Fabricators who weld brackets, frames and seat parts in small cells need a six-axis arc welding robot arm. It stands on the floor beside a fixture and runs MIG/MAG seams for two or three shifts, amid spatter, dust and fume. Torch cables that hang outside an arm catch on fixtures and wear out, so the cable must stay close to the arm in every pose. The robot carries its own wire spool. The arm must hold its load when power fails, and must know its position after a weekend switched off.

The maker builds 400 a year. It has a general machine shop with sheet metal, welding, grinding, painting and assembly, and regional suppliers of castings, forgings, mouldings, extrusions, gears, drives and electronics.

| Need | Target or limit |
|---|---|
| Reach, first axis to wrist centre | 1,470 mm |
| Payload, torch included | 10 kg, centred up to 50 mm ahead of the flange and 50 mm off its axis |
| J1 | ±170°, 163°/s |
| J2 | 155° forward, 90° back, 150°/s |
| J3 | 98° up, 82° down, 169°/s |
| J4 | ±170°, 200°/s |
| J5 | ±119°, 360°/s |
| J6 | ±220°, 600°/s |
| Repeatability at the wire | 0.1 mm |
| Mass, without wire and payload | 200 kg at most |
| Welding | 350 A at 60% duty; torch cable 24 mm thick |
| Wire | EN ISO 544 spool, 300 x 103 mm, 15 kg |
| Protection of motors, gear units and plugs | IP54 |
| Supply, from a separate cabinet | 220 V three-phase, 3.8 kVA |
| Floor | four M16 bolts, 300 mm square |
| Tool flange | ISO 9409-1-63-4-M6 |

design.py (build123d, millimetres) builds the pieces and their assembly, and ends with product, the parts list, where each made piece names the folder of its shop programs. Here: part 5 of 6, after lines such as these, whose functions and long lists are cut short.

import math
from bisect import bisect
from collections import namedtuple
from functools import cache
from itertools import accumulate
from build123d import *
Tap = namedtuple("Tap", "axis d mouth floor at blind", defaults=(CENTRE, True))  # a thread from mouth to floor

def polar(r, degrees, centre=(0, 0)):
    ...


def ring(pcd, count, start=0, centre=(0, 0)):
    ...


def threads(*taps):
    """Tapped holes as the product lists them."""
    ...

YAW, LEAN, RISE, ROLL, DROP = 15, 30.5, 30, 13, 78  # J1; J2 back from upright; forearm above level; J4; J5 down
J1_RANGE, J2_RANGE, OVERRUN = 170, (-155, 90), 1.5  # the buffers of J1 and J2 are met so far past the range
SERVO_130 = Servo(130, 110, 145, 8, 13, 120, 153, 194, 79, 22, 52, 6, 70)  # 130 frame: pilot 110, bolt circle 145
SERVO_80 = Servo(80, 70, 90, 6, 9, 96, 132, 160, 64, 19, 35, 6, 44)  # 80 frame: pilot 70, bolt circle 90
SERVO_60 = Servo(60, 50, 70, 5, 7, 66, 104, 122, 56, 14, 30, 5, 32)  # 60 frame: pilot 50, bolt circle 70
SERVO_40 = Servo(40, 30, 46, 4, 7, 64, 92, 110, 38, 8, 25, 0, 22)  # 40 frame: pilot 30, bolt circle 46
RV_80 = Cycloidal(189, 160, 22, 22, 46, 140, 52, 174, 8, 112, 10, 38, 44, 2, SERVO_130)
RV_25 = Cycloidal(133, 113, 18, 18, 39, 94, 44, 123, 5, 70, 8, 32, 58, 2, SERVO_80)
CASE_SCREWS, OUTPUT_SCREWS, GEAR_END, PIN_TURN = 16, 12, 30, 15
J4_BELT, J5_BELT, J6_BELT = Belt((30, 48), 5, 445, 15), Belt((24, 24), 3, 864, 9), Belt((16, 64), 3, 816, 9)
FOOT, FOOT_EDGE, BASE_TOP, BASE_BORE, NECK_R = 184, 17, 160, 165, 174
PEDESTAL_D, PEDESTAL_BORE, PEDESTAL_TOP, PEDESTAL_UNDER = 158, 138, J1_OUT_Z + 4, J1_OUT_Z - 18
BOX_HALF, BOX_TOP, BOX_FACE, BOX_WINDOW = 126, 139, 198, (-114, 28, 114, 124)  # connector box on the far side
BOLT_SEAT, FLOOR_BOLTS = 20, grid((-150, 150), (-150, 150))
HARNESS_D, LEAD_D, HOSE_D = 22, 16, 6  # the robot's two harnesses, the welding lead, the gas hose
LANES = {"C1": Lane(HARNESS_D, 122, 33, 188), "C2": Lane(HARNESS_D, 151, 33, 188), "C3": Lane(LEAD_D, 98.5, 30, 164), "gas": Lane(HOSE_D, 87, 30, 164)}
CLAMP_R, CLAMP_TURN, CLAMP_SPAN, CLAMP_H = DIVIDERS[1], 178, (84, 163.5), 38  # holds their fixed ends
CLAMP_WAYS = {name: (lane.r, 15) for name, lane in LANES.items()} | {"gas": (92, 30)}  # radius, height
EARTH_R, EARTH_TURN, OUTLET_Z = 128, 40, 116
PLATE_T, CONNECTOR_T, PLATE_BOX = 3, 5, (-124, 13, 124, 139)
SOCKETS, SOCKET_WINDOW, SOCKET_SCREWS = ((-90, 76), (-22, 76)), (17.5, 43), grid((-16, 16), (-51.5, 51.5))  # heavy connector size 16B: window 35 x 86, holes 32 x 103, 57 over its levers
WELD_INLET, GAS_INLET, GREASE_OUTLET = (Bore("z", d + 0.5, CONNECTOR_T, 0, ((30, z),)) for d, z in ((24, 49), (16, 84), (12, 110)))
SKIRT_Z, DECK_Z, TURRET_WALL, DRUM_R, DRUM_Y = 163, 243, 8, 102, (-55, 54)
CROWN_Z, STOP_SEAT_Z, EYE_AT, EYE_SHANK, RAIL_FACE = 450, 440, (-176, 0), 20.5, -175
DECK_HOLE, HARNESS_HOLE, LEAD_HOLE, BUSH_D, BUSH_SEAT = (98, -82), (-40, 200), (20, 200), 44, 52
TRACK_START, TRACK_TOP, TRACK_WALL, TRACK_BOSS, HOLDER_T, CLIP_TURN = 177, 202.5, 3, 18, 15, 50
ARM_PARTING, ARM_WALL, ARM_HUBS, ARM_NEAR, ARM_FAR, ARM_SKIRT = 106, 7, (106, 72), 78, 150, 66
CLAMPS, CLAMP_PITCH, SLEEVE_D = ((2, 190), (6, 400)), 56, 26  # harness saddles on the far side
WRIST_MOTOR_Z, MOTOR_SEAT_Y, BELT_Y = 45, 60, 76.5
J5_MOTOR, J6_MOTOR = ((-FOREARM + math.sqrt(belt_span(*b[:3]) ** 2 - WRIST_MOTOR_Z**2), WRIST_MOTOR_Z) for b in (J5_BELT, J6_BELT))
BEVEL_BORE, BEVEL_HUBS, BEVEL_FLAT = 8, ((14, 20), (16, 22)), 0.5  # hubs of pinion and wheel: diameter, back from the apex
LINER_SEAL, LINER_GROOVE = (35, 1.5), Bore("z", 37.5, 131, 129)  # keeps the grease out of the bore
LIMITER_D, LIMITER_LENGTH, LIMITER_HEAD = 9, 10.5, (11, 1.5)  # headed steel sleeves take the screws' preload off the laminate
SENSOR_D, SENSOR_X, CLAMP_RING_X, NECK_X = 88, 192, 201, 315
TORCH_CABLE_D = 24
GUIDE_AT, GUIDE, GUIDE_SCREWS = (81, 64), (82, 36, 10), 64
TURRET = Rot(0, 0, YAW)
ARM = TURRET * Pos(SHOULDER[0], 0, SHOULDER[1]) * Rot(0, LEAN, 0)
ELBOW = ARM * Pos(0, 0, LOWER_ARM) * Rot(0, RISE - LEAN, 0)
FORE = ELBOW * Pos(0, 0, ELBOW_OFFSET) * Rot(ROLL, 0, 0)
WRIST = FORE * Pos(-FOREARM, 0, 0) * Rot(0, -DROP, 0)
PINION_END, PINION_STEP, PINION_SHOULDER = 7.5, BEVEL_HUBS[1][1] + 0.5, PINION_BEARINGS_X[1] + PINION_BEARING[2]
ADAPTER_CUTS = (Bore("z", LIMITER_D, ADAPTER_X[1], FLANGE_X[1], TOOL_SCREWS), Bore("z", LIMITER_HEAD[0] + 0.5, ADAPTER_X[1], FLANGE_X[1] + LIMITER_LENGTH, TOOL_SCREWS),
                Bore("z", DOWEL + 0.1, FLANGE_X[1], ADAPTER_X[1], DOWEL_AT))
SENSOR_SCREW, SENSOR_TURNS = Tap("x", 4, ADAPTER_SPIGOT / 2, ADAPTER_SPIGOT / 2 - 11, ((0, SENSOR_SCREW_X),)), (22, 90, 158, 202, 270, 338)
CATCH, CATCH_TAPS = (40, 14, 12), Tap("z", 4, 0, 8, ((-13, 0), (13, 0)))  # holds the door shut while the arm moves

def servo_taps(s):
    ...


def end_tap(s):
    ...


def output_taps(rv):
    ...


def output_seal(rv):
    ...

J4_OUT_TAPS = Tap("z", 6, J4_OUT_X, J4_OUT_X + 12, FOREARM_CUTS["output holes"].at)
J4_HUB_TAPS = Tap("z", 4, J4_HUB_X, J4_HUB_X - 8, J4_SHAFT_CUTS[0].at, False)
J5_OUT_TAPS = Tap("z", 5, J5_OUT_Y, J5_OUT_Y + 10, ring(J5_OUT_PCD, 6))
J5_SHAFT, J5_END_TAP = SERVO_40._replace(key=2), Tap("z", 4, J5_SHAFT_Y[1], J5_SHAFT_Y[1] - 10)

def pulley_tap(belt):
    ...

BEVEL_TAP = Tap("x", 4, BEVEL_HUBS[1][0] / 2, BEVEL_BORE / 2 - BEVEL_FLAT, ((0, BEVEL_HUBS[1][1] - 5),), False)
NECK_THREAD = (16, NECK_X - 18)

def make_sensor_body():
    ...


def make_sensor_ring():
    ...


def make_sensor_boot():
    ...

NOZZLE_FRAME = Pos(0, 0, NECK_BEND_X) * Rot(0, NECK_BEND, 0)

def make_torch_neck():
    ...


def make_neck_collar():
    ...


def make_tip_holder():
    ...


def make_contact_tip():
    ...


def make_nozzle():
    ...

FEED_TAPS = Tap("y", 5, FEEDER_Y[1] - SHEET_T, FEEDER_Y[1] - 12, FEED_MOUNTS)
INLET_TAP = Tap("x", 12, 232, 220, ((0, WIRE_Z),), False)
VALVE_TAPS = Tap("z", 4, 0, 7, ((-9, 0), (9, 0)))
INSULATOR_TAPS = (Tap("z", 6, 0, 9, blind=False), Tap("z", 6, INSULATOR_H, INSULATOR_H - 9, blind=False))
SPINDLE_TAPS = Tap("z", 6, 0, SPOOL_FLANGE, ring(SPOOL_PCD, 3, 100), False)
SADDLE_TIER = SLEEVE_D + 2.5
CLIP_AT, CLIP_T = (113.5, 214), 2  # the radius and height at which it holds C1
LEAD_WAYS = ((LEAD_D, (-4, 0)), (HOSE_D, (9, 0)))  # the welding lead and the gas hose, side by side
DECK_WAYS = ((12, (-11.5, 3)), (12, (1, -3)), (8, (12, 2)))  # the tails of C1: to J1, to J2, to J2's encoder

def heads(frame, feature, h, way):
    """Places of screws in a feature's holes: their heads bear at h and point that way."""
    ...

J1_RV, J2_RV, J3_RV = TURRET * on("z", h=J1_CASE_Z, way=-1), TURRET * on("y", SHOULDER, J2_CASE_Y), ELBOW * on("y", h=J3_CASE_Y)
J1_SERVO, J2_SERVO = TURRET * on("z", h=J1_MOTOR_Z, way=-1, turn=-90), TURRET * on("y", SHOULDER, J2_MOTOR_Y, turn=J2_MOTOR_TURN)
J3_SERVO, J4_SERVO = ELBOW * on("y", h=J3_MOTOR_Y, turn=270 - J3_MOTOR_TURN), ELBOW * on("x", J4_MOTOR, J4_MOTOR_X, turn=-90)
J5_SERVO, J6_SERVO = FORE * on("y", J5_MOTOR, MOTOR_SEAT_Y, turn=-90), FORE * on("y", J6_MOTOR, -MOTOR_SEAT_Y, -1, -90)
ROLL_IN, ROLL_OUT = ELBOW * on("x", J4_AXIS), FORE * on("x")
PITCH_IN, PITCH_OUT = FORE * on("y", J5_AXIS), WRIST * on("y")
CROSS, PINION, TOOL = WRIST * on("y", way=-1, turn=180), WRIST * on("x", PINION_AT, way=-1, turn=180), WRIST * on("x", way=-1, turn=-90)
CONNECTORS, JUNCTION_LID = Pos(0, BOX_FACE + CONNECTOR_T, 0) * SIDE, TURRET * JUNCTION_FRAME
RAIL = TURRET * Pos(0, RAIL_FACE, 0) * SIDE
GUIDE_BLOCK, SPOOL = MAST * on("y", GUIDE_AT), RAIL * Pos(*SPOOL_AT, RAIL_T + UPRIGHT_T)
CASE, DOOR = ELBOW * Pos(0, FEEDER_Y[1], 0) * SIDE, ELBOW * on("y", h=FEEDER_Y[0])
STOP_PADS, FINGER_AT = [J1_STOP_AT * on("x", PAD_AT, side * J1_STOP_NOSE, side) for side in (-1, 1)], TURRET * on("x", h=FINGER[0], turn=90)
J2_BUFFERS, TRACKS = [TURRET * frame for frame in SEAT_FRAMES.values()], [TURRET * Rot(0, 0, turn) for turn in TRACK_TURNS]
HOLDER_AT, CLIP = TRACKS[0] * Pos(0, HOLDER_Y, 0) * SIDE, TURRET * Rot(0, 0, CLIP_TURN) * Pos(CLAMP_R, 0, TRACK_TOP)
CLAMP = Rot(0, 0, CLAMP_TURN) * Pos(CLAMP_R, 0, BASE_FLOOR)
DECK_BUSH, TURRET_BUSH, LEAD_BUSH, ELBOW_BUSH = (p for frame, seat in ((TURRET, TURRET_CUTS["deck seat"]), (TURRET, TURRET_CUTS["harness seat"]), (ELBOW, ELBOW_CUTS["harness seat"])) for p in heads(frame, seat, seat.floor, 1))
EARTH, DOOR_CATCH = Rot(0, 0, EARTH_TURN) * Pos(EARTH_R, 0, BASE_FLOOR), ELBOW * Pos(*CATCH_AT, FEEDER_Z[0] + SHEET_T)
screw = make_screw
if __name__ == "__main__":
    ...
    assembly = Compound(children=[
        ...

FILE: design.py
        *[p * screw(6, 20) for p in heads(TOOL, ADAPTER_CUTS[1], ADAPTER_CUTS[1].floor + LIMITER_HEAD[1], 1)],  # Adapter screw
        TOOL * make_sensor_body(),  # Collision sensor-1
        TOOL * make_sensor_ring(),  # Sensor ring-1
        TOOL * make_sensor_boot(),  # Sensor boot-1
        *[heads(TOOL * Rot(0, 0, turn), SENSOR_SCREW, SENSOR_D / 2 - 2.5, 1)[0] * screw(4, 12, True) for turn in SENSOR_TURNS],  # Sensor screw
        TOOL * make_neck_collar(),  # Neck collar-1
        TOOL * make_torch_neck(),  # Torch neck-1
        TOOL * NOZZLE_FRAME * make_tip_holder(),  # Tip holder-1
        TOOL * NOZZLE_FRAME * make_contact_tip(),  # Contact tip-1
        TOOL * NOZZLE_FRAME * make_nozzle(),  # Gas nozzle-1
    ])

    # ------------------------------------------------------------ the product
    def made(name, material, finish, **more):
        return {name: {"folder": name.lower().replace(" ", "_"), "material": material, "finish": finish, **more}}

    def bought(name, what, finish=None, grams=None, taps=(), male=(), **more):
        listed = threads(*taps) + [{**t, "male": True} for t in threads(*male)]
        return {name: {"bought": what, **({"finish": finish} if finish else {}), **({"grams": grams} if grams else {}), **({"threads": listed} if listed else {}), **more}}

    def servo(name, s, what, grams, case):
        return (bought(f"{name} stator", what, case, 0.55 * grams, () if s.key else [servo_taps(s)]) | bought(f"{name} rotor", what, "steel", 0.24 * grams, [end_tap(s)] if s.key else ())
                | bought(f"{name} brake", what, BLACK, 0.17 * grams) | bought(f"{name} encoder", what, "black plastic", 0.04 * grams))

    def cycloidal(name, rv, what, grams):
        return (bought(f"{name} case", what, "blackened steel", 0.38 * grams) | bought(f"{name} output", what, "steel", 0.58 * grams, [output_taps(rv)]) | bought(f"{name} input gear", what, "steel", 0.04 * grams))

    def bearing(name, what, grams=None):
        return bought(f"{name} inner ring", what, "steel", grams and 0.4 * grams) | bought(f"{name} outer ring", what, "steel", grams and 0.6 * grams)

    def each(name, first, last=None):
        """Copies 1 to first, or first to last."""
        return [f"{name}-{k}" for k in (range(first, last + 1) if last else range(1, first + 1))]

    def one(*names, k=1):
        return [f"{name}-{k}" for name in names]

    def spot(frame, *p):
        return (frame * Pos(*p)).position

    def way(frame, *v):
        return spot(frame, *v) - frame.position

    def put(copies, frame=None, direction=(0, 0, 1), travel=40):
        copies = [copies] if isinstance(copies, str) else copies
        return {"put": copies, "from": way(frame, *direction), "travel": travel} if frame else {"put": copies}

    def group(name, *steps):
        return {"group": name, "steps": list(steps)}

    def hinge(name, on_body, frame, axis, limits=None, moves=None, **more):
        return {"name": name, "type": "hinge", "on": on_body, "moves": moves or name, "at": frame.position, "axis": way(frame, *axis), **({"range": limits} if limits else {}), **more}

    def cable(d, *legs, finish="black rubber"):
        """legs: (body, frame, points); a point may carry its direction."""
        stations = [(name, spot(frame, *p[:3]), way(frame, *p[3:]) if p[3:] else None) for name, frame, points in legs for p in points]
        chords = [(b[1] - a[1]).normalized() for a, b in zip(stations, stations[1:])]
        smooth = [a + b for a, b in zip(chords[:1] + chords, chords + chords[-1:])]
        return {"d": d, "finish": finish, "through": [[name, p, (given or s).normalized()] for (name, p, given), s in zip(stations, smooth)]}

    BLACK, GREY, GREEN = "#16191d paint", "#b4bfc4 paint", "#80c828 paint"
    UP, DOWN, FAR, NEAR, BACK, AHEAD, FLOOR = (0, 0, 1), (0, 0, -1), (0, 1, 0), (0, -1, 0), (1, 0, 0), (-1, 0, 0), Pos()
    MAIN_MOTOR = "AC servo motor 130 frame 2 kW 7.7 N m 3500 rpm with 24 V brake 12 N m and 23-bit absolute encoder"
    J3_MOTOR = "AC servo motor 80 frame 1 kW 3.2 N m 4000 rpm with 24 V brake 4 N m and 23-bit absolute encoder"
    ROLL_MOTOR = "AC servo motor 60 frame 400 W 1.27 N m 5000 rpm with 24 V brake 1.5 N m and 23-bit absolute encoder"
    WRIST_MOTOR = "AC servo motor 40 frame 150 W 0.48 N m 6000 rpm with 24 V brake 0.5 N m and 23-bit absolute encoder"
    J4_UNIT = "hollow strain wave reducer size 32 ratio 50 with crossed roller bearing and a 6812 input bearing"
    J5_UNIT = "strain wave reducer size 17 ratio 80, input shaft type with two ball bearings, with crossed roller bearing"
    BUFFER, HINGE = "polyurethane buffer 26 x 22 on a steel core with a spigot", "torque hinge 30 x 36, 0.9 N m"
    BLOCK_BUFFER = "polyurethane block buffer 50 x 50 x 28, 80 Shore A, bonded to a steel plate"
    FEED_UNIT, SENSOR, TORCH = "insulated four-roll MIG feed unit 24 V 60 W with Euro torch socket", "torch mount with collision sensor 24 V", "MIG torch neck 350 A, gas cooled"
    # Cap screws are of class 12.9 and are tightened to a torque
    SCREWS = {
        "J1 stop screw": "ISO7380 M8x16", "Clamp screw": "ISO4762 M5x50", "Connector plate screw": "ISO4762 M5x12", "Socket screw": "ISO4762 M4x8", "Board screw": "ISO4762 M3x6", "Main case screw": "ISO4762 M8x35",
        "J1 output screw": "ISO4762 M10x35", "Input gear screw, thread lock": "ISO4762 M6x35", "Drain screw": "ISO4762 M6x10", "J2 stop screw": "ISO4762 M8x22",
        "Hinge nut": "ISO10511 M4", "Block nut": "ISO7040 M5", "Fitting nut": "ISO4032 M12", "Socket nut": "ISO4035 M16", "J2 output screw": "ISO4762 M10x35", "J3 output screw": "ISO4762 M8x30",
        "Hub cover screw": "ISO7380 M4x8", "Buffer screw": "ISO4762 M8x40", "Saddle screw": "ISO7380 M5x10", "J3 case screw": "ISO4762 M5x30", "J3 motor screw, thread sealant": "ISO4762 M6x20",
        "Gland screw": "ISO7380 M4x8", "J4 case screw": "ISO4762 M5x22", "J4 shaft screw, thread lock": "ISO4762 M4x12", "J4 pulley screw, thread lock": "ISO4762 M4x14", "J4 motor screw": "ISO4762 M4x16", "J4 motor washer": "ISO7089 M4",
        "J4 pulley end screw, thread lock": "ISO4762 M5x14", "Belt lid screw": "ISO7380 M4x10", "Shelf screw, thread lock": "ISO4762 M6x12", "Insulator screw": "ISO7380 M6x10", "Feeder case screw": "ISO7380 M6x8",
        "Feed plate screw": "ISO7380 M5x10", "Valve screw": "ISO7380 M4x8", "Catch screw": "ISO7380 M4x8", "Hinge screw": "ISO10642 M4x12", "J4 output screw": "ISO4762 M6x22", "Wrist motor screw": "ISO4762 M4x8",
        "Motor plate screw, thread lock": "ISO4762 M4x10", "Pulley set screw, thread lock": "ISO4026 M3x5", "J5 case screw": "ISO4762 M3x10", "J5 pulley screw, thread lock": "ISO4762 M4x10", "J5 output screw": "ISO4762 M5x16",
        "Trunnion screw": "ISO4762 M3x16", "J6 pulley screw, thread lock": "ISO7380 M3x6", "Bevel set screw, thread lock": "ISO4026 M4x5", "Head screw": "ISO4762 M4x30", "Ring gear screw, thread lock": "ISO4762 M3x10",
        "Adapter screw": "ISO4762 M6x20", "Sensor screw": "ISO7380 M4x12", "Earth screw": "ISO4762 M6x10", "Floor washer": "ISO7089 M16", "Standoff": "STANDOFF M3x10", "Flange dowel": "ISO2338 6x16",
        "Welding socket nut": "ISO4035 M24", "Outlet nut": "ISO4035 M12", "Battery door screw": "ISO7380 M4x6", "Output dowel": "ISO2338 5x12", "J5 dowel": "ISO2338 3x8", "Collar screw, thread lock": "ISO7380 M4x6", "Bevel washer": "ISO7089 M5",
        "Bevel end screw, thread lock": "ISO7380 M5x8", "Sleeve set screw, thread lock": "ISO4026 M5x8", "Grease plug, thread sealant": "ISO4026 M5x6", "Liner seal": "ORING {}x{}".format(*LINER_SEAL),
        "J4 retainer screw, thread lock": "ISO7380 M4x10", "J5 retainer screw, thread lock": "ISO7380 M3x8", "Pad screw, thread lock": "ISO7380 M4x10", "Slide screw, thread lock": "ISO10642 M5x16",
        "J2 buffer screw": "ISO4762 M6x14", "Finger screw": "ISO4762 M6x30", "Track screw, thread lock": "ISO7380 M5x12", "Harness jaw screw, thread lock": "ISO7380 M5x40", "Lead jaw screw": "ISO7380 M4x20"}
    BRIGHT_SCREWS = {"Main motor screw, thread sealant": "ISO4762 M8x25", "Shelf side screw, thread lock": "ISO7380 M5x6"}
    BLACK_SCREWS = {"Junction screw": "ISO7380 M4x8", "Rail screw": "ISO7380 M8x20", "Bracket screw": "ISO7380 M8x25", "Upright screw, thread lock": "ISO7380 M8x16", "Spindle screw": "ISO7380 M6x20",
                    "Block screw": "ISO7380 M5x25", "Cover screw, nylon patch": "ISO4762 M4x10"}
    O_RINGS = {"Main case seal": RV_80.pilot - 3, "Main output seal": output_seal(RV_80), "Main motor seal": SERVO_130.pilot + 3,
               "J3 case seal": RV_25.pilot - 3, "J3 output seal": output_seal(RV_25), "J3 motor seal": SERVO_80.pilot + 3}

    # The A356 castings come from the foundry heat-treated to T6; their programs leave that step out
    pieces = (
        made("Base", "cast iron", BLACK) | made("Turret", "ductile iron", BLACK) | made("Lower arm", "aluminium A356", GREY) | made("Elbow housing", "aluminium A356", GREY)
        | made("Forearm", "aluminium A356", GREY) | made("Wrist housing", "aluminium A356", GREY) | made("Near cover", "ABS", GREEN) | made("Far cover", "ABS", GREEN)
        | made("J1 stop", "alloy steel 42CrMo4", "blackened steel") | made("J2 stop", "alloy steel 42CrMo4", "blackened steel") | made("Connector plate", "mild steel S235", BLACK)
        | made("Battery board", "FR4", "green plastic") | made("Junction lid", "mild steel S235", BLACK) | made("Spool rail", "structural steel S355", BLACK) | made("Spool upright", "structural steel S355", BLACK)
        | made("Spool mast", "mild steel S235", BLACK) | made("Conduit block", "acetal (POM)", "black plastic") | made("Shoulder cover", "aluminium 5052-H32", GREY)
        | made("Elbow cover", "aluminium 5052-H32", GREY) | made("Gland plate", "mild steel S235", BLACK) | made("J4 shaft", "steel C45", "steel") | made("J4 pulley", "aluminium 6061-T6", "aluminium")
        | made("Belt lid", "mild steel S235", BLACK) | made("Guard tube", "mild steel S235", BLACK) | made("Feeder shelf", "mild steel S235", BLACK) | made("Feeder case", "mild steel S235", BLACK)
        | made("Feeder wall", "mild steel S235", BLACK) | made("Tube guide", "acetal (POM)", "black plastic") | made("Bevel shim", "mild steel S235", "steel")
        | made("Feeder door", "steel DC01", "#c4c6ca paint") | made("Window pane", "acrylic", "clear") | made("Motor plate", "mild steel S235", "zinc steel") | made("Pinion sleeve", "steel C45", "steel")
        | made("J6 pulley", "aluminium 6061-T6", "aluminium") | made("Trunnion", "steel C45", "steel") | made("Cross shaft", "alloy steel 42CrMo4", "steel") | made("Pinion shaft", "case-hardening steel 16MnCr5", "steel")
        | made("Pinion spacer", "mild steel S235", "steel") | made("Outer spacer", "mild steel S235", "steel") | made("Ring gear", "case-hardening steel 16MnCr5", "steel") | made("Bearing ring", "aluminium 6061-T6", "aluminium")
        | made("Bearing retainer", "aluminium 6061-T6", "black anodised aluminium") | made("Tool flange", "steel C45", "blackened steel") | made("Torch adapter", "phenolic laminate", "black plastic")
        | made("Battery door", "mild steel S235", BLACK) | made("Tube collar", "mild steel S235", BLACK) | made("Feeder front", "mild steel S235", BLACK)
        | made("J2 clamp ring", "structural steel S355", "blackened steel") | made("J3 clamp ring", "structural steel S355", "blackened steel")
        | made("J4 retainer", "mild steel S235", "zinc steel") | made("J5 retainer", "structural steel S355", "zinc steel") | made("Trunnion spacer", "mild steel S235", "steel")
        | made("Stop finger", "structural steel S355", "blackened steel") | made("Harness track", "PA6", "black plastic") | made("Inner slide", "acetal (POM)", "black plastic") | made("Outer slide", "acetal (POM)", "black plastic")
        | made("Turret clamp", "acetal (POM)", "black plastic") | made("Harness jaw", "acetal (POM)", "black plastic") | made("Lead jaw", "acetal (POM)", "black plastic")
        | bought("J2 buffer", BLOCK_BUFFER, "black plastic", 66, material="TPU") | bought("J2 buffer plate", BLOCK_BUFFER, "blackened steel", 76) | bought("Harness clip", "rubber-lined P-clip DIN 3016 22 x 15", "zinc steel", 14)
        | bought("Stop pad", "polyurethane buffer 22 x 20 x 12, 95 Shore A, with a moulded-in washer for M4", "black plastic", 6, material="TPU") | bought("Cross shim", "shim ring DIN 988 8 x 14 x 0.5", "steel")
        | bought("Lead bush", "slit strain relief grommet 16 and 6 for a hole of 44", "black rubber", 14, material="rubber EPDM")
        | bought("Grease elbow", "push-in elbow with taper thread M8 for a hose of 8", "nickel", 22, male=[Tap("z", 8, PEDESTAL_UNDER + 2, PEDESTAL_UNDER + 11)])
        | bought("Grease outlet", "bulkhead union M12 for a hose of 8, with cap", "nickel", 25, male=[Tap("z", 12, 0, -16)])
        | made("Wrist liner", "acetal (POM)", "black plastic") | bought("Cable bush", "slit strain relief grommet 12, 12 and 8 for a hole of 44", "black rubber", 15, material="rubber EPDM")
        | bought("Sleeve bush", "slit strain relief grommet 26 for a hole of 44", "black rubber", 12, material="rubber EPDM") | bought("Drain washer", "sealing ring DIN 7603 6 x 10 x 1", "copper", material="copper")
        | bought("Earth lug", "ring terminal M6 with teeth, 4 mm2", "tin", material="copper") | bought("Adapter sleeve", "headed compression limiter 6.6 x 9 x 12", "zinc steel")
        | bought("Door catch", "magnetic catch 15 N with brass inserts", "black plastic", 18, [CATCH_TAPS]) | bought("Gas coupling", "bulkhead gas coupling M16", "brass", 50, male=[Tap("z", 16, 0, -16)])
        | bought("Tube bush", "end bush for a tube 42 x 1.5", "black plastic", 2, material="PA6") | bought("Cable clamp", "split multi-way cable clamp for 22, 22, 16 and 6", "black plastic", 40, material="PP")
        | servo("Main motor", SERVO_130, MAIN_MOTOR, 10500, BLACK) | bought("Main motor plug", MAIN_MOTOR, "chrome", 20) | bought("Main motor tie nut", MAIN_MOTOR, "zinc steel", 0.5)
        | bought("Main motor shield screw", MAIN_MOTOR, "zinc steel", 1.5) | bought("J3 motor shield screw", J3_MOTOR, "zinc steel", 0.4) | bought("J4 motor cap screw", ROLL_MOTOR, "zinc steel", 0.2)
        | servo("J3 motor", SERVO_80, J3_MOTOR, 4000, BLACK) | servo("J4 motor", SERVO_60, ROLL_MOTOR, 1600, "#d8dde2 paint") | servo("Wrist motor", SERVO_40, WRIST_MOTOR, 700, BLACK)
        | cycloidal("Main reducer", RV_80, "cycloidal reducer RV-80N ratio 121 with angular contact main bearings", 9600)
        | cycloidal("J3 reducer", RV_25, "cycloidal reducer RV-25N ratio 108 with angular contact main bearings", 3900)
        | bought("J4 reducer case", J4_UNIT, "blackened steel", 1800) | bought("J4 flexspline", J4_UNIT, "steel", 1300, [J4_OUT_TAPS]) | bought("J4 wave generator", J4_UNIT, "steel", 900, [J4_HUB_TAPS])
        | bearing("J4 input bearing", J4_UNIT, 100)
        | bought("J5 reducer case", J5_UNIT, "blackened steel", 500) | bought("J5 flexspline", J5_UNIT, "steel", 200, [J5_OUT_TAPS]) | bought("J5 wave generator", J5_UNIT, "steel", 150, [J5_END_TAP])
        | bearing("J5 input bearing", J5_UNIT, 5) | bought("J5 pulley", "timing pulley HTD 3M 24 teeth with flanges, keyed bore 8", "aluminium", 11)
        | bearing("J4 bearing", "ball bearing 6812-2RS 60 x 78 x 10", 100) | bearing("J5 bearing", "ball bearing 6812-2RS 60 x 78 x 10", 100) | bearing("Cross bearing", "angular contact ball bearing 7000 A 10 x 26 x 8, matched for DB", 19)
        | bearing("Pinion bearing", "BEARING 6900") | bearing("J6 bearing", "crossed roller bearing CRBH 5013 50 x 80 x 13", 290)
        | bought("J4 motor pulley", "timing pulley HTD 5M 30 teeth, keyed bore 14", "aluminium", 70) | bought("J5 motor pulley", "timing pulley HTD 3M 24 teeth, bore 8", "aluminium", 14, [pulley_tap(J5_BELT)])
        | bought("J6 motor pulley", "timing pulley HTD 3M 16 teeth, bore 8", "aluminium", 8, [pulley_tap(J6_BELT)])
        | {f"{joint} belt": {"bought": f"toothed belt HTD {b.length} {b.pitch}M, {b.width} wide", "material": "rubber CR", "finish": "black rubber"} for joint, b in (("J4", J4_BELT), ("J5", J5_BELT), ("J6", J6_BELT))}
        | bought("Bevel pinion", "stock bevel gear module 1.25, 15 teeth, case-hardened and lapped", "steel", 9) | bought("Bevel wheel", "stock bevel gear module 1.25, 30 teeth, case-hardened and lapped", "steel", 42, [BEVEL_TAP])
        | bought("Circlip", "circlip DIN 472 22 x 1", "blackened steel", 1, material="spring steel", flexible=True) | bought("Ear cap", "end cap seal 36 x 5", "black rubber", 7, material="rubber NBR")
        | bought("Cross shaft seal", "shaft seal 14 x 22 x 4", "black rubber", 2, material="rubber NBR")
        | bought("Flange seal", "shaft seal 56 x 70 x 6", "black rubber", 12, material="rubber NBR") | bought("Grommet", "rubber grommet for a hole of 34", "black rubber", 6, material="rubber EPDM")
        | bought("Floor bolt", "anchor bolt M16 class 10.9 with socket head, drawn down to the floor", "zinc steel", 110)
        | bought("Lifting eye", "eye bolt DIN 580 M12", "zinc steel", 180, male=[Tap("z", 12, 0, -EYE_SHANK)]) | bought("Grease nipple", "grease nipple DIN 71412 M6", "zinc steel", 4, male=[Tap("z", 6, 0, -6)])
        | bought("J3 buffer", BUFFER, "#5aa83c plastic", 7, material="TPU") | bought("J3 buffer bush", BUFFER, "zinc steel", 46) | bought("Harness saddle", "two-tier cable saddle 27", "zinc steel", 50)
        | bought("Harness socket", "heavy connector size 16B, bulkhead housing with two levers and four modules: 690 V 40 A contacts for motor power, 10 A for small motors and signals", "grey paint", 290)
        | bought("Welding socket", "insulated panel socket 50-70 for welding current, 400 A", "black plastic", 110, male=[Tap("z", 24, 0, -22)])
        | bought("Spool spindle", "spool hub 50 with drag brake", BLACK, 420, [SPINDLE_TAPS]) | bought("Spool hub", "spool hub 50 with drag brake", "black plastic", 260)
        | bought("Conduit fitting", "quick coupling M12 for a MIG conduit", "chrome", 60, male=[Tap("z", 12, GUIDE[2], -20)]) | bought("Conduit coupling", "quick coupling M12 for a MIG conduit", "black plastic", 40)
        | bought("Feeder insulator", "standoff insulator M6 x 21", "black plastic", 14, INSULATOR_TAPS) | bought("Feed plate", FEED_UNIT, "#56606c paint", 1300, [FEED_TAPS, INLET_TAP])
        | bought("Feed motor", FEED_UNIT, BLACK, 900) | bought("Feed roll", FEED_UNIT, "steel", 70) | bought("Torch socket", FEED_UNIT, "brass", 260) | bought("Torch plug", FEED_UNIT, "black rubber", 40)
        | bought("Socket knob", FEED_UNIT, "red plastic", 4) | bought("Inlet guide", "MIG inlet guide M12 with bend guard", "black plastic", 30, male=[Tap("z", 12, INLET_TAP.mouth, INLET_TAP.floor + 1)]) | bought("Gas valve", "solenoid gas valve 24 V 5 W", "black plastic", 160, [VALVE_TAPS])
        | bought("Door pull", "snap-in flush pull 25 x 46", "black plastic", 6, material="PA6") | bought("Case hinge leaf", HINGE, BLACK, 12)

        | bought("Door hinge leaf", HINGE, BLACK, 12) | bought("Collision sensor", SENSOR, BLACK, 420) | bought("Sensor ring", SENSOR, "aluminium", 90)
        | bought("Sensor boot", SENSOR, "#1d2026 plastic", 560, [Tap("z", NECK_THREAD[0], NECK_X, NECK_THREAD[1] - 2)]) | bought("Neck collar", TORCH, "#e0b820 plastic", 40, male=[Tap("z", NECK_THREAD[0], NECK_X, NECK_THREAD[1])])
        | bought("Torch neck", TORCH, "black plastic", 300) | bought("Tip holder", TORCH, "brass", 50) | bought("Contact tip", TORCH, "copper", 12) | bought("Gas nozzle", TORCH, "nickel", 50)
        | {name: {"bought": what} for name, what in SCREWS.items()} | {name: {"bought": what, "finish": "blackened steel"} for name, what in BLACK_SCREWS.items()}
        | {name: {"bought": what, "finish": "zinc steel"} for name, what in BRIGHT_SCREWS.items()} | {name: {"bought": f"ORING {bore}x2"} for name, bore in O_RINGS.items()})

    def motor(name, k=1):
        """The parts of a motor that stand still."""
        fours = {"Main motor": ("tie nut", "shield screw"), "J3 motor": ("shield screw",), "J4 motor": ("cap screw",)}.get(name, ())
        return one(f"{name} stator", f"{name} brake", f"{name} encoder", *["Main motor plug"] * (name == "Main motor"), k=k) + [c for n in fours for c in each(f"{name} {n}", 4 * k - 3, 4 * k)]

    FEED = one("Feed plate", "Feed motor", "Torch socket", "Torch plug", "Socket knob") + each("Feed roll", 4)
    SENSOR_PARTS, TORCH_PARTS = one("Collision sensor", "Sensor ring", "Sensor boot"), one("Neck collar", "Torch neck", "Tip holder", "Contact tip", "Gas nozzle")
    bodies = {
        "base": one("Base"),
        "turret": one("Turret", "Lifting eye", "J2 stop", "Junction lid", "Spool rail", "Rail screw", "Spool upright", "Spool mast", "Spool spindle", "Conduit block", "Conduit fitting", "Conduit coupling", "Fitting nut")
        + one("Cable bush", "Sleeve bush", "Lead bush", "Stop finger", "Finger screw", "Turret clamp", "Harness jaw", "Harness jaw screw, thread lock", "Lead jaw", "Lead jaw screw", "Harness clip")
        + each("Harness track", 2) + each("Track screw, thread lock", 5) + each("J2 buffer", 2) + each("J2 buffer plate", 2) + each("J2 buffer screw", 4)
        + motor("Main motor") + motor("Main motor", 2) + each("Main case screw", 2 * CASE_SCREWS) + each("Main motor screw, thread sealant", 8) + each("Junction screw", 4) + each("Spindle screw", 3)
        + [c for n in ("Main reducer case", "Main case seal", "Main motor seal", "Grease nipple", "J2 stop screw", "Bracket screw", "Upright screw, thread lock", "Block screw", "Block nut") for c in each(n, 2)],
        "J1 rotor": one("Main motor rotor", "Main reducer input gear", "Input gear screw, thread lock"),
        "J2 rotor": one("Main motor rotor", "Main reducer input gear", "Input gear screw, thread lock", k=2),
        "spool hub": one("Spool hub"),
        "lower arm": one("Lower arm", "Shoulder cover", "Elbow cover", "J3 reducer output", "J3 output seal") + one("Main reducer output", "Main output seal", k=2) + each("J2 output screw", OUTPUT_SCREWS)
        + each("J3 output screw", OUTPUT_SCREWS) + each("Hub cover screw", 8) + each("J3 buffer", 2) + each("J3 buffer bush", 2) + each("Buffer screw", 2) + each("Harness saddle", 2) + each("Saddle screw", 4)
        + one("J2 clamp ring", "J3 clamp ring") + each("Drain washer", 2) + each("Drain screw", 2) + each("Output dowel", 2, 3),
        "elbow": one("Elbow housing", "J3 reducer case", "J3 case seal", "J3 motor seal", "Gland plate", "Grommet", "J4 reducer case", "J4 bearing outer ring", "J4 retainer", "J4 belt", "Belt lid", "Guard tube", "Feeder shelf", "Feeder case", "Gas valve", "Inlet guide")
        + one("Feeder wall", "Feeder front", "Door catch", "Tube collar") + each("Collar screw, thread lock", 3) + each("Shelf side screw, thread lock", 3) + each("Catch screw", 2) + each("J4 motor washer", 4) + one("Sleeve bush", k=2)
        + one("Grease nipple", k=3) + motor("J3 motor") + motor("J4 motor") + FEED + each("J3 case screw", CASE_SCREWS) + each("J4 case screw", 12) + each("Belt lid screw", 6) + each("Valve screw", 2) + each("Case hinge leaf", 2) + each("Tube bush", 2)
        + [c for n in ("J3 motor screw, thread sealant", "Gland screw", "J4 retainer screw, thread lock", "J4 motor screw", "Shelf screw, thread lock", "Feeder insulator", "Insulator screw", "Feeder case screw", "Feed plate screw", "Hinge screw", "Hinge nut") for c in each(n, 4)],
        "J3 rotor": one("J3 motor rotor", "J3 reducer input gear") + one("Input gear screw, thread lock", k=3),
        "J4 shaft": one("J4 shaft", "J4 wave generator", "J4 input bearing inner ring", "J4 bearing inner ring", "J4 pulley") + each("J4 shaft screw, thread lock", 6) + each("J4 pulley screw, thread lock", 4),
        "J4 rotor": one("J4 motor rotor", "J4 motor pulley", "J4 pulley end screw, thread lock"),
        "feeder door": one("Feeder door", "Door pull") + each("Window pane", 2) + each("Door hinge leaf", 2) + each("Hinge screw", 5, 8) + each("Hinge nut", 5, 8),
        "forearm": one("Forearm", "Tube guide", "J4 flexspline", "J4 input bearing outer ring", "Near cover", "Far cover", "J5 belt", "J6 belt", "J5 reducer case", "J5 bearing outer ring", "J5 retainer")
        + each("J5 retainer screw, thread lock", 4) + motor("Wrist motor") + motor("Wrist motor", 2) + each("J4 output screw", 8)
        + each("Cover screw, nylon patch", 16) + each("Motor plate", 2) + each("Wrist motor screw", 4) + each("Motor plate screw, thread lock", 8) + each("J5 case screw", 12)
        + one("Output dowel", k=4) + one("J5 input bearing outer ring", k=2),
        "J5 input": one("J5 wave generator", "J5 pulley", "J5 pulley screw, thread lock") + each("J5 input bearing inner ring", 2),
        "J5 rotor": one("Wrist motor rotor", "J5 motor pulley", "Pulley set screw, thread lock"),
        "J6 rotor": one("Wrist motor rotor", "Pulley set screw, thread lock", k=2) + one("J6 motor pulley"),
        "wrist": one("Wrist housing", "J5 flexspline", "Ear cap", "Wrist liner", "Trunnion", "Trunnion spacer", "Cross shaft seal", "J5 bearing inner ring", "Circlip", "Bearing ring", "Bearing retainer", "J6 bearing outer ring", "Flange seal") + each("J5 output screw", 6)
        + each("Trunnion screw", 4) + each("Cross bearing outer ring", 2) + each("Pinion bearing outer ring", 2) + each("Head screw", 8)
        + one("Pinion sleeve", "Outer spacer", "J5 dowel", "J5 input bearing outer ring") + each("Sleeve set screw, thread lock", 2) + each("Grease plug, thread sealant", 2),
        "cross shaft": one("Cross shaft", "J6 pulley", "Bevel pinion", "Cross shim", "Bevel washer", "Bevel end screw, thread lock") + each("Cross bearing inner ring", 2) + each("J6 pulley screw, thread lock", 3),
        "pinion shaft": one("Pinion shaft", "Pinion spacer", "Bevel shim", "Bevel wheel", "Bevel set screw, thread lock") + each("Pinion bearing inner ring", 2),
        "flange": one("Tool flange", "Liner seal", "Ring gear", "J6 bearing inner ring", "Flange dowel", "Torch adapter") + each("Ring gear screw, thread lock", 8) + each("Adapter sleeve", 4) + each("Adapter screw", 4) + each("Sensor screw", 6) + SENSOR_PARTS + TORCH_PARTS,
    }

    def rings(name, k=1):
        return one(f"{name} inner ring", f"{name} outer ring", k=k)

    def main_drive(k, rv, servo_at):
        return [
            group(f"J{k} reducer", put(one("Main reducer case", "Main reducer output", k=k)), put(f"Main case seal-{k}", rv, DOWN), put(f"Main output seal-{k}", rv), put(f"Output dowel-{k}", rv)),
            group(f"J{k} motor", put(motor("Main motor", k) + [f"Main motor rotor-{k}"]), put(f"Main motor seal-{k}", servo_at, UP, 70), put(f"Main reducer input gear-{k}", servo_at, UP, 60), put(f"Input gear screw, thread lock-{k}", servo_at, UP, 90)),
            put(f"@J{k} reducer", rv, UP, 100), put(each("Main case screw", CASE_SCREWS * (k - 1) + 1, CASE_SCREWS * k), rv, UP, 70), put(f"Grease nipple-{k}", servo_at, DOWN, 210),
            put(f"@J{k} motor", servo_at, DOWN, 290), put(each("Main motor screw, thread sealant", 4 * k - 3, 4 * k), servo_at, DOWN, 210)]

    def wrist_drive(k, joint, servo_at):
        return [
            group(f"{joint} motor", put(motor("Wrist motor", k) + [f"Wrist motor rotor-{k}"]), put(f"Motor plate-{k}", servo_at), put(each("Wrist motor screw", 2 * k - 1, 2 * k), servo_at),
                  put(f"{joint} motor pulley-1", servo_at), put(f"Pulley set screw, thread lock-{k}", servo_at, BACK)),
            put(f"@{joint} motor", servo_at, UP, 130), put(each("Motor plate screw, thread lock", 4 * k - 3, 4 * k), servo_at), {"put": [f"{joint} belt-1"], "in_place": "wound"}]

    # Harnesses are pulled in before the lids and covers that close their ways; the order lists no cables
    order = [
        put("Base-1"), put("J1 stop-1", FLOOR, AHEAD), put(each("J1 stop screw", 2), FLOOR, AHEAD), put("Grease elbow-1", FLOOR, DOWN, 160),
        *[put(f"{name}-{k + 1}", p) for k, p in enumerate(STOP_PADS) for name in ("Stop pad", "Pad screw, thread lock")],
        # The connector plate goes on with its leads while the ring is open from above.
        group("connectors", put("Connector plate-1"), put(each("Harness socket", 2), CONNECTORS, DOWN), put(each("Socket screw", 8), CONNECTORS, DOWN, 50),
              put(one("Welding socket", "Gas coupling", "Grease outlet"), CONNECTORS, DOWN), put(one("Welding socket nut", "Socket nut", "Outlet nut"), CONNECTORS)),
        put("@connectors", FLOOR, FAR), put(each("Connector plate screw", 6), FLOOR, FAR, 60),
        put("Cable clamp-1", FLOOR, UP, 160) | {"turn": {"at": (0, 0, 0), "axis": UP, "angle": 25}}, put("Clamp screw-1", FLOOR, UP, 170), put("Earth lug-1", FLOOR, UP, 160), put("Earth screw-1", FLOOR, UP, 170),
        put(one("Inner slide", "Outer slide"), FLOOR), put(each("Slide screw, thread lock", 6), FLOOR),
        group("turret", put("Turret-1"), *main_drive(1, J1_RV, J1_SERVO), *main_drive(2, J2_RV, J2_SERVO), put("Lifting eye-1", FLOOR), put("J2 stop-1", FLOOR), put(each("J2 stop screw", 2), FLOOR),
              *[step for k, p in enumerate(J2_BUFFERS, 1) for step in (put(one("J2 buffer", "J2 buffer plate", k=k), p), put(each("J2 buffer screw", 2 * k - 1, 2 * k), p))],
              put("Stop finger-1", TURRET, BACK), put("Finger screw-1", TURRET, BACK), *(put(track, FLOOR, DOWN, 70) for track in each("Harness track", 2)), put("Harness clip-1", FLOOR, DOWN, 80), put(each("Track screw, thread lock", 5), FLOOR, DOWN, 70),
              group("holder", put("Turret clamp-1"), put("Harness jaw-1", HOLDER_AT), put("Lead jaw-1", FLOOR, DOWN), put("Lead jaw screw-1", FLOOR, DOWN)),
              put("@holder", FLOOR, DOWN, 70), put("Harness jaw screw, thread lock-1", FLOOR, DOWN, 70),
              put("Cable bush-1", DECK_BUSH), put(one("Sleeve bush", "Lead bush"), TURRET_BUSH),
              put("Junction lid-1", JUNCTION_LID), put(each("Junction screw", 4), JUNCTION_LID)),
        put("@turret", FLOOR, UP, 60), put(each("J1 output screw", OUTPUT_SCREWS), FLOOR, DOWN, 180),
        put("Lower arm-1", ARM, FAR, 60), put("J2 clamp ring-1", ARM, FAR, 70), put(each("J2 output screw", OUTPUT_SCREWS), ARM, FAR, 90), put(each("J3 buffer", 2) + each("J3 buffer bush", 2), ARM, NEAR), put(each("Buffer screw", 2), ARM, NEAR, 60),
        group("elbow", put("Elbow housing-1"),
              group("J3 reducer", put(one("J3 reducer case", "J3 reducer output")), put("J3 case seal-1", J3_RV, DOWN), put("J3 output seal-1", J3_RV), put("Output dowel-3", J3_RV)),
              put("@J3 reducer", J3_RV, UP, 80), put(each("J3 case screw", CASE_SCREWS), J3_RV, UP, 60),
              group("J3 motor", put(motor("J3 motor") + one("J3 motor rotor")), put("J3 motor seal-1", J3_SERVO, UP, 50), put("J3 reducer input gear-1", J3_SERVO, UP, 50), put("Input gear screw, thread lock-3", J3_SERVO, UP, 90)),
              put("Grease nipple-3", J3_SERVO, DOWN, 60), put("@J3 motor", J3_SERVO, DOWN, 150), put(each("J3 motor screw, thread sealant", 4), J3_SERVO, DOWN, 180),
              group("J4 reducer", put(one("J4 reducer case", "J4 flexspline", "J4 wave generator") + rings("J4 input bearing")), put("J4 shaft-1", ROLL_IN), put(each("J4 shaft screw, thread lock", 6), ROLL_IN, UP, 120)),
              put("@J4 reducer", ROLL_IN, DOWN, 180), put(each("J4 case screw", 12), ROLL_IN, DOWN), put(rings("J4 bearing"), ROLL_IN, UP, 60),
              put("J4 retainer-1", ROLL_IN), put(each("J4 retainer screw, thread lock", 4), ROLL_IN), put("J4 pulley-1", ROLL_IN), put(each("J4 pulley screw, thread lock", 4), ROLL_IN),
              put(motor("J4 motor") + one("J4 motor rotor"), J4_SERVO, DOWN, 180), put(each("J4 motor washer", 4), J4_SERVO, DOWN, 150), put(each("J4 motor screw", 4), J4_SERVO, DOWN, 150),
              put("J4 motor pulley-1", J4_SERVO), put("J4 pulley end screw, thread lock-1", J4_SERVO),
              {"put": ["J4 belt-1"], "in_place": "wound"}, group("guard", put("Guard tube-1"), put("Tube collar-1", ROLL_IN), put("Tube bush-1", ROLL_IN, DOWN), put("Tube bush-2", ROLL_IN)), put("@guard", ROLL_IN, UP, 220),
              put("Belt lid-1", ROLL_IN, UP, 12), put(each("Belt lid screw", 6) + each("Collar screw, thread lock", 3), ROLL_IN),
              group("gland", put("Gland plate-1"), put("Grommet-1", ELBOW, NEAR)), put("@gland", ELBOW, NEAR), put(each("Gland screw", 4), ELBOW, NEAR), put("Sleeve bush-2", ELBOW_BUSH, UP, 60)),
        put("@elbow", ARM, NEAR, 60), put("J3 clamp ring-1", ARM, FAR, 70), put(each("J3 output screw", OUTPUT_SCREWS), ARM, FAR, 90), put(each("Drain washer", 2), ARM, FAR, 70), put(each("Drain screw", 2), ARM, FAR, 70),
        put(one("Shoulder cover", "Elbow cover"), ARM, FAR), put(each("Hub cover screw", 8), ARM, FAR),
        group("forearm", put("Forearm-1"), put("Output dowel-4", FORE, BACK), put("Tube guide-1", FORE, BACK)), put("@forearm", FORE, AHEAD), put(each("J4 output screw", 8), FORE, AHEAD, 550),
        group("wrist", put("Wrist housing-1"), put("J5 dowel-1", WRIST, FAR)), put("@wrist", FORE, AHEAD, 160),
        group("J5 reducer", put(one("J5 reducer case", "J5 flexspline", "J5 wave generator") + rings("J5 input bearing") + rings("J5 input bearing", 2)),
              put("J5 pulley-1", PITCH_IN), put("J5 pulley screw, thread lock-1", PITCH_IN)),
        put("@J5 reducer", FORE, FAR, 60), put(each("J5 case screw", 12), FORE, FAR), put(each("J5 output screw", 6), WRIST, NEAR, 120), put("Ear cap-1", WRIST, NEAR, 60),
        group("cartridge", put("Pinion sleeve-1"),
              group("pinion", put("Pinion shaft-1"), put(rings("Pinion bearing", 2), PINION, DOWN, 90), put(one("Pinion spacer", "Outer spacer"), PINION, DOWN, 85), put(rings("Pinion bearing"), PINION, DOWN)),
              put("@pinion", PINION, UP, 100), put("Circlip-1", PINION), put("Bevel shim-1", PINION, DOWN)),
        put("@cartridge", PINION, UP, 110), put("Wrist liner-1", TOOL, UP, 60),
        group("head", put("Bearing retainer-1"), put("Flange seal-1", TOOL, DOWN), group("flange", put("Tool flange-1"), put("Flange dowel-1", TOOL)),
              put("@flange", TOOL), put("Liner seal-1", TOOL), put(rings("J6 bearing"), TOOL, DOWN), put("Bearing ring-1", TOOL, DOWN),
              put("Ring gear-1", TOOL, DOWN), put(each("Ring gear screw, thread lock", 8), TOOL, DOWN)),
        put("@head", TOOL, UP, 55), put(each("Head screw", 8), TOOL, UP, 50), put(each("Sleeve set screw, thread lock", 2) + each("Grease plug, thread sealant", 2), WRIST),
        {"put": ["Bevel wheel-1"], "path": [way(WRIST, BEVEL_HUBS[1][1] - PINION_END + 0.5, 0, 0), way(WRIST, 0, -60, 0)]}, put("Bevel set screw, thread lock-1", WRIST, NEAR),
        group("trunnion", put("Trunnion-1"), put(rings("Cross bearing", 2), CROSS, DOWN), put(rings("Cross bearing"), CROSS, DOWN), put("Cross shaft seal-1", CROSS), put("Cross shaft-1", CROSS), put("Cross shim-1", CROSS, DOWN),
              put("Bevel pinion-1", CROSS, DOWN), put("Bevel washer-1", CROSS, DOWN), put("Bevel end screw, thread lock-1", CROSS, DOWN), put(rings("J5 bearing"), CROSS, DOWN), put("Trunnion spacer-1", CROSS, DOWN)),
        put("@trunnion", CROSS), put(each("Trunnion screw", 4), CROSS), put("J5 retainer-1", CROSS), put(each("J5 retainer screw, thread lock", 4), CROSS), put("J6 pulley-1", CROSS), put(each("J6 pulley screw, thread lock", 3), CROSS),
        *wrist_drive(1, "J5", J5_SERVO), *wrist_drive(2, "J6", J6_SERVO),
        put("Near cover-1", FORE, NEAR), put("Far cover-1", FORE, FAR), put(each("Cover screw, nylon patch", 8), FORE, NEAR), put(each("Cover screw, nylon patch", 9, 16), FORE, FAR),
        put(each("Harness saddle", 2), ARM, FAR), put(each("Saddle screw", 4), ARM, FAR, 50),
        group("battery", put("Battery door-1"), put(each("Standoff", 4), CONNECTORS, DOWN), put("Battery board-1", CONNECTORS), put(each("Board screw", 4), CONNECTORS)),
        put("@battery", FLOOR, FAR), put(each("Battery door screw", 2), FLOOR, FAR),
        put("Feeder shelf-1", ELBOW, BACK, 130), put(each("Shelf screw, thread lock", 4), ELBOW), put(each("Shelf side screw, thread lock", 3), ELBOW, NEAR),
        group("feeder", put("Feeder case-1"), put("Feeder wall-1", ELBOW, BACK), put("Feeder front-1", ELBOW, AHEAD), put(each("Feeder insulator", 4), ELBOW, DOWN), {"put": each("Feeder case screw", 4), "path": [way(ELBOW, 0, 0, 12), way(ELBOW, 0, -150, 0)]}, put("Gas valve-1", ELBOW, AHEAD, 60), put(each("Valve screw", 2), ELBOW, DOWN),
              put(FEED, ELBOW, NEAR, 160), put(each("Feed plate screw", 4), ELBOW, FAR), put("Inlet guide-1", ELBOW, BACK, 50), put("Door catch-1", ELBOW, NEAR), put(each("Catch screw", 2), ELBOW, DOWN),
              group("door", put("Feeder door-1"), put(each("Window pane", 2), DOOR, UP, 50), put("Door pull-1", DOOR, DOWN), put(each("Case hinge leaf", 2) + each("Door hinge leaf", 2), ELBOW), put(each("Hinge screw", 5, 8), ELBOW),
                    {"put": each("Hinge nut", 5, 8), "path": [way(ELBOW, 0, 0, -8), way(ELBOW, 0, 60, 0)]}),
              put("@door", ELBOW, NEAR, 60), put(each("Hinge screw", 4), ELBOW), {"put": each("Hinge nut", 4), "path": [way(ELBOW, 0, 0, -36), way(ELBOW, -220, 0, 0)]}),
        put("@feeder", ELBOW, BACK, 260), put(each("Insulator screw", 4), ELBOW, DOWN, 20),
        put("Torch adapter-1", TOOL), put(each("Adapter sleeve", 4), TOOL), put(each("Adapter screw", 4), TOOL), put(SENSOR_PARTS, TOOL),
        *[put(f"Sensor screw-{k + 1}", TOOL * Rot(0, 0, turn), BACK) for k, turn in enumerate(SENSOR_TURNS)], put(TORCH_PARTS, TOOL),
        put("Spool rail-1", RAIL), put("Rail screw-1", RAIL),
        group("spool bracket", put("Spool upright-1"), put("Spool mast-1", RAIL, DOWN, 120), put(one("Spool spindle", "Spool hub"), RAIL), put(each("Spindle screw", 3), RAIL, DOWN),
              group("conduit block", put("Conduit block-1"), put(one("Conduit fitting", "Conduit coupling"), GUIDE_BLOCK), put("Fitting nut-1", GUIDE_BLOCK, DOWN)),
              put("@conduit block", GUIDE_BLOCK), put(each("Block screw", 2), GUIDE_BLOCK), put(each("Block nut", 2), GUIDE_BLOCK, DOWN)),
        put("@spool bracket", RAIL), put(each("Bracket screw", 2) + each("Upright screw, thread lock", 2), RAIL),
        *[{"put": [f"Floor {what}-{k + 1}"], "path": [(0, 0, 52), (x, y, 0)]} for what in ("washer", "bolt") for k, (x, y) in enumerate(FLOOR_BOLTS)],
    ]

    # The cabinet (controller, six servo drives, safety board, welder) is left out; all its cables and the gas hose end at the base's connector plate.
    # Rails: motor power 220 V three-phase from the drives, 3.8 kVA in all; 24 V 6 A for brakes, feeder and valve; 5 V 1.5 A for the encoders;
    #   3.6 V from the cell on the battery board, through its fuse and diode, which keeps the encoders' counts (a capacitor bridges a change of cell);
    #   welding current 350 A at 32 V and 60% duty from the welder, by the base's socket and C3 (70 mm2), which runs outside the harness's sleeve.
    # Each heavy connector serves one harness: J1, J2 and J3 on 40 A contacts; J4 to J6, the brakes, encoders and feeder on 10 A contacts.
    # J1, J2: drives 1 and 2, 11 A (33 A peak); brakes 0.9 A each on outputs 1 and 2; encoders on the drives' serial inputs; all by C1 (2.5 mm2).
    # J3: drive 3, 6 A (18 A peak), brake 0.5 A; J4: drive 4, 2.8 A (8.4 A peak), brake 0.3 A; with their encoders by C2 (1.5 and 0.75 mm2).
    # J5, J6: drives 5 and 6, 1.5 A (4.5 A peak), brakes 0.25 A; with their encoders by C2 and C4 (0.5 mm2).
    # Feed motor 2.5 A and gas valve 0.2 A: the welder's feeder outputs, by C2. Collision sensor: a break contact on the safety board, by the torch cable and C2.
    # The stop buttons on cabinet and pendant and the collision sensor cut the drives in two channels, drop the brakes and stop arc and wire.
    # Each drive guards its motor against overload. Earth goes to the base's own screw, and in C1 and C2 to every motor case.
    BLUE, RED = "#2040a0 plastic", "#b02020 plastic"
    J1_FORK, C2_END, C4_END = (62, -75, 354), (-134, 28, 84, 0.12, -1, 0), (-262, -3, -14)  # where they branch
    SLEEVE_FORK, FEEDER_FORK = (-72, 234, -20), (11, 61, 130)
    # C1, C2, C3 and the gas hose roll side by side round the pedestal, from the base's clamp to the turret's: out between the floor's ribs, up through a fold,
    # and back in the track, against whose roof the fold's spring presses them. Where the upper runs grow long, the slides carry them.
    # The fold moves half as far as J1, and still lies 12 degrees past the base's clamp at one end of the range, and 13 short of the turret's at the other.
    # C1 and C2 are loose bundles of cables for drag chains, none over 12 thick, so the fold's radius is over six diameters.
    FOLD = CLAMP_TURN + 12 + (J1_RANGE + YAW) / 2

    def round_j1(r, turn, z, way=1, climb=0):
        """A station on a circle about J1, heading counter-clockwise (1) or clockwise (-1)."""
        return (*polar(r, turn), z, *polar(way, turn + 90), climb)

    def rolling(name):
        """From the base's clamp through the fold to the turret's clamp."""
        (_, r, low, high), (at, z) = LANES[name], CLAMP_WAYS[name]
        bend = (high - low) / 2
        fold = [round_j1(r, FOLD + math.degrees(bend * s / r), low + bend * (1 - c), c, s) for c, s in ring(2, 8)[:5]]
        return [("base", CLAMP, [(at - CLAMP_R, y, z, 0, 1, 0) for y in (-8, 8)]), ("base", FLOOR, [round_j1(r, CLAMP_TURN + (FOLD - CLAMP_TURN) * k / 4, low) for k in (2, 3)] + fold),
                ("turret", TURRET, [round_j1(r, FOLD - YAW + (TRACK_START - FOLD + YAW) * k / 3, high, -1) for k in (1, 2)]), ("turret", HOLDER_AT, [(r, high, HOLDER_T / 2, -0.03, 0, 1)])]

    def tail(k):
        """One of C1's three tails, from its end under the deck up through the bush."""
        (x, y), (u, v) = DECK_HOLE, DECK_WAYS[k][1]
        return [C1_END, (x + 7.5 + 0.8 * u, y + v + 37, TRACK_TOP + 7, -0.25, -1, 0), (x + u, y + v, DECK_Z - 2, 0, -0.1, 1)]

    def up_the_arm(du):
        """The welding lead or the gas hose, du beside the middle of their bush: over J2, through the saddles' upper tier, and over J3."""
        x, z, y = LEAD_HOLE[0] + du, LEAD_HOLE[1], ARM_FAR + SADDLE_TIER + LEAD_D / 2 + 0.5
        return [("turret", TURRET, [(x, NECK_R - 4, z, 0, 1, 0), (x - 18, 250 + du / 2, z + 6), (-68 + du / 2, 304 + du, 252)]),
                ("lower arm", ARM, [(22 + du, 276 + du, 16 + du / 2), (-3 + du, 208, 106), *((u + du, y, v, 0, 0, 1) for u, v in CLAMPS)]),
                ("elbow", ELBOW, [(4 + du, 214, -90), (-36 + du, 248, -8), (-50 + du, 214, 70), (-30 + du, 140, 124 - du)])]

    (C2_X, SOCKET_Z), (C1_X, _), (INLET_X, WELD_Z), BEHIND = *SOCKETS, WELD_INLET.at[0], BOX_FACE + CONNECTOR_T - 15
    (LEAD_U, HOSE_U), C1_END = (at[0] for _, at in LEAD_WAYS), round_j1(CLIP_AT[0], 10, CLIP_AT[1], -1)
    cables = [
        # C1: base to the deck
        cable(HARNESS_D, ("base", FLOOR, [(C1_X, BEHIND, SOCKET_Z, 0, -1, 0), (-44, 128, 68), (-90, 80, 50)]), *rolling("C1"),
              ("turret", TURRET, [round_j1(118, 145, 195, -1, 0.25), round_j1(114, 115, 210, -1, 0.15), *(round_j1(CLIP_AT[0], turn, CLIP_AT[1], -1) for turn in (85, CLIP_TURN)), C1_END])),
        cable(12, ("turret", TURRET, [*tail(0), (83, -81, 312), J1_FORK, (12, -75, 381)])),  # from C1: J1 power and brake
        # C2: base to the sleeve
        cable(HARNESS_D, ("base", FLOOR, [(C2_X, BEHIND, SOCKET_Z, 0, -1, 0), (-96, 130, 68), (-129, 72, 48)]), *rolling("C2"),
              ("turret", TURRET, [(-132, 68, 187, 0.53, 0.85, 0), (-69, 117, 192, 0.78, 0.62, 0.1), (HARNESS_HOLE[0], NECK_R - 4, HARNESS_HOLE[1], 0.05, 1, 0)])),
        # C3: welding current, from the base to the torch socket
        cable(LEAD_D, ("base", FLOOR, [(INLET_X, BEHIND - 7, WELD_Z, 0, -1, 0), (10, 120, 45), (-32, 93, 39), (-75, 65, 37)]), *rolling("C3"),
              ("turret", TURRET, [round_j1(99, 150, 164, -1), (*polar(103.5, 125), 170), (*polar(110, 100), 184)]), *up_the_arm(LEAD_U), ("elbow", ELBOW, [(6, 68, 156), (42, 26, 170), (62, 6, 186)])),
        # gas, beside C3, to the valve
        cable(HOSE_D, ("base", FLOOR, [(INLET_X, BEHIND - 1, GAS_INLET.at[0][1], 0, -1, 0), (14, 124, 74), (-28, 92, 60), (-70, 61, 54)]), *rolling("gas"),
              ("turret", TURRET, [round_j1(87, 130, 164, -1), (*polar(89, 105), 164), (*polar(101, 86), 170), (24, 128, 186)]), *up_the_arm(HOSE_U),
              ("elbow", ELBOW, [(-4, 70, 112), (2, 20, 122), (10, -18, 124), (28, -35, 125), (48, -38, 126, 1, 0, 0)]), finish=BLUE),
        # old grease from under the J1 reducer
        cable(8, ("base", FLOOR, [(0, 12, OUTLET_Z, 0, 1, 0), (0, 88, OUTLET_Z, 0, 1, 0), (INLET_X, BEHIND + 3, GREASE_OUTLET.at[0][1], 0, 1, 0)]), finish="white plastic"),
        # battery board to the encoders' pins of C1 and of C2, with slack for the door to come 60 off the plate
        cable(3, ("base", FLOOR, [(69, BEHIND + 1, 82, 0, -1, 0), (86, 140, 88), (72, 108, 94), (40, 122, 96), (6, 156, 98), (C1_X, BEHIND, 102, 0, 1, 0)])),
        cable(3, ("base", FLOOR, [(69, BEHIND + 1, 70, 0, -1, 0), (94, 138, 78), (76, 98, 90), (20, 112, 100), (-62, 146, 102), (C2_X, BEHIND, 102, 0, 1, 0)])),
        # earth, from the socket to the base's own screw
        cable(4, ("base", FLOOR, [(C1_X, BEHIND, 42, 0, -1, 0), (-10, 160, 36), (28, 142, 31), (60, 120, 27)]), ("base", EARTH, [(0, 20, 3.2, 0, -1, 0)]), finish="#9cc020 plastic"),
        # from C1: J2 power and brake
        cable(12, ("turret", TURRET, [*tail(1), (84, -102, 309), (32, -132, 340), (-35, -148, 349), (-91, -148, 345, -1, 0, -0.1)])),
        # from C1: J2 encoder
        cable(8, ("turret", TURRET, [*tail(2), (96, -112, 306), (35, -168, 337), (-40, -192, 348), (-109, -194, 343, -1, 0, -0.1)])),
        cable(5, ("turret", TURRET, [J1_FORK, (25, -92, 368), (4, -100, 398), (0, -88, 426), (0, -62, 432, 0, 1, 0)])),  # J1 encoder
        # C2 in its sleeve, up the lower arm into the elbow
        cable(SLEEVE_D, ("turret", TURRET, [(HARNESS_HOLE[0], NECK_R - 4, HARNESS_HOLE[1], 0, 1, 0), (-58, 240, 210), (-112, 276, 264)]), ("lower arm", ARM, [(2, 240, 20), (-5, 184, 106),
              (2, 164, 190, 0, 0, 1), (6, 164, 400, 0, 0, 1)]), ("elbow", ELBOW, [(-12, 184, -98), (*SLEEVE_FORK, -0.6, 0.25, 0.76)]), finish="#50585e fabric"),
        cable(SLEEVE_D, ("elbow", ELBOW, [(*SLEEVE_FORK, -0.6, 0.25, 0.76), (-132, 240, 48), (-174, 206, 100), (-174, 144, 114), (-150, 90, 95), (-136, 47, 84, 0.12, -1, 0), C2_END]), finish="#50585e fabric"),
        # from C2: J3 power and brake
        cable(12, ("elbow", ELBOW, [C2_END, (-115, -24, 63), (-97, -58, 47), (-81, -93, 26), (-64, -119, -17), (-44, -127, -35), (-23, -132, -45)])),
        cable(4, ("elbow", ELBOW, [(-45, -130, -40), (-32, -148, -60), (-17, -160, -58), (-10, -160, -37, 0.26, 0, 0.97)])),  # J3 encoder
        # from C2: J4 power and brake
        cable(12, ("elbow", ELBOW, [C2_END, (-117, -20, 68), (-98, -55, 60), (-73, -90, 73), (-64, -110, 106), (-80, -120, 137), (-122, -124, 156), (-171, -124, 161)])),
        cable(4, ("elbow", ELBOW, [(-140, -124, 160), (-170, -130, 141), (-200, -126, 144), (-209, -124, 166, 0, 0, 1)])),  # J4 encoder
        cable(12, ("elbow", ELBOW, [SLEEVE_FORK, (-84, 194, 50), (-54, 122, 100), (-22, 88, 132), FEEDER_FORK])),  # from C2: C4 and the feeder's leads
        cable(6, ("elbow", ELBOW, [(97, -38, 126, 1, 0, 0), (122, -39, 142), (118, -41, 174), (88, -30, 192), (74, -16, 198)]), finish=BLUE),  # gas to the torch socket
        cable(5, ("elbow", ELBOW, [FEEDER_FORK, (50, 36, 134), (112, 28, 137, 1, 0, 0)]), finish=RED),  # from C2: feed motor
        cable(3, ("elbow", ELBOW, [FEEDER_FORK, (44, 32, 136), (58, 5, 142), (72, -14, 148), (82, -25, 148)]), finish=RED),  # from C2: gas valve
        # C4, from C2: through J4 to the wrist motors; it parts at a plug behind the belt lid
        cable(14, ("elbow", ELBOW, [(15, 40, 146), (10, 20, 164)]), finish="black plastic"),
        cable(8, ("elbow", ELBOW, [FEEDER_FORK, (16, 38, 148), (9, 16, 168), (-13, 2, 179), (-50, 0, 186, -1, 0, 0), (-150, 0, 186, -1, 0, 0)]), ("forearm", FORE,
              [(*C4_END, -1, 0, 0)])),
        *[cable(d, ("forearm", FORE, [C4_END, (-290, side * (y + 12) / 2, -14), (x + 8, side * y, -2), (x, side * y, WRIST_MOTOR_Z - 25, 0, 0, 1)]))  # J5 and J6: power and brake, encoder
          for (x, _), side in ((J5_MOTOR, -1), (J6_MOTOR, 1)) for d, y in ((4, 18), (3, 41))],
        # torch cable: wire, current, gas and the collision sensor's pair
        cable(TORCH_CABLE_D, ("elbow", ELBOW, [(18, 0, 200, -1, 0, 0), (-70, 0, 204, -1, 0, 0)]), ("forearm", FORE, [(-270, 0, 4, -1, 0, 0), (-513, 0, 7), (-653, 0, 12)]), ("wrist", WRIST,
              [(-75, 0, 0, -1, 0, 0)]), ("flange", TOOL, [(0, 0, 270, 0, 0, 1)])),
        # wire conduit from the spool bracket to the feeder
        cable(9, ("elbow", ELBOW, [(280, 0, 200, 1, 0, 0), (350, 0, 200, 1, 0, 0)]), ("turret", TURRET, [(652, -5, 733), (785, -15, 672), (912, -40, 649), (983, -70, 662), (988, -98, 702),
              (926, -130, 752), (782, -170, 807), (634, -205, 824), (515, -228, 812), (430, -240, 780), (357, -244, 718), (323, -244, 648, -0.24, 0, -0.97),
              (313, -244, 607, -0.24, 0, -0.97)]), finish="black plastic"),
    ]

    product = {
        "name": "Six-axis arc welding robot arm, reach 1470, payload 10 kg",
        "yearly": 400,
        "pieces": pieces,
        "bodies": bodies,
        "joins": [["Guard tube-1", "Tube collar-1", "weld"], ["Feeder wall-1", "Feeder case-1", "weld"], ["Feeder front-1", "Feeder case-1", "weld"],
                  ["Door pull-1", "Feeder door-1", "snap"], ["Flange dowel-1", "Tool flange-1", "press"], ["Ear cap-1", "Wrist housing-1", "press"],
                  ["Flange seal-1", "Bearing retainer-1", "press"], ["Cross shaft seal-1", "Trunnion-1", "press"], ["Ring gear-1", "Tool flange-1", "press"],
                  ["Circlip-1", "Pinion sleeve-1", "snap"], ["Grommet-1", "Gland plate-1", "snap"], ["J4 bearing outer ring-1", "Elbow housing-1", "press"],
                  ["J5 bearing outer ring-1", "Forearm-1", "press"], ["J5 bearing inner ring-1", "Trunnion-1", "press"], ["Wrist liner-1", "Wrist housing-1", "press"],
                  ["Cable bush-1", "Turret-1", "press"], ["Lead bush-1", "Turret-1", "press"], ["Sleeve bush-1", "Turret-1", "press"], ["Sleeve bush-2", "Elbow housing-1", "press"], *[[c, "Guard tube-1", "press"] for c in each("Tube bush", 2)],
                  *[[c, "Feeder door-1", "glue"] for c in each("Window pane", 2)], *[[c, "Battery door-1", "press"] for c in each("Standoff", 4)],
                  *[[c, "Trunnion-1", "press"] for c in each("Cross bearing outer ring", 2)], *[[c, "Pinion shaft-1", "press"] for c in each("Pinion bearing inner ring", 2)],
                  *[[*one("J2 buffer", "J2 buffer plate", k=k), "glue"] for k in (1, 2)], ["Bevel pinion-1", "Cross shaft-1", "glue"], ["Bevel wheel-1", "Pinion shaft-1", "glue"],
                  *[[c, seat, "press"] for c, seat in zip(each("Output dowel", 4) + one("J5 dowel"), each("Main reducer output", 2) + one("J3 reducer output", "Forearm", "Wrist housing"))]],
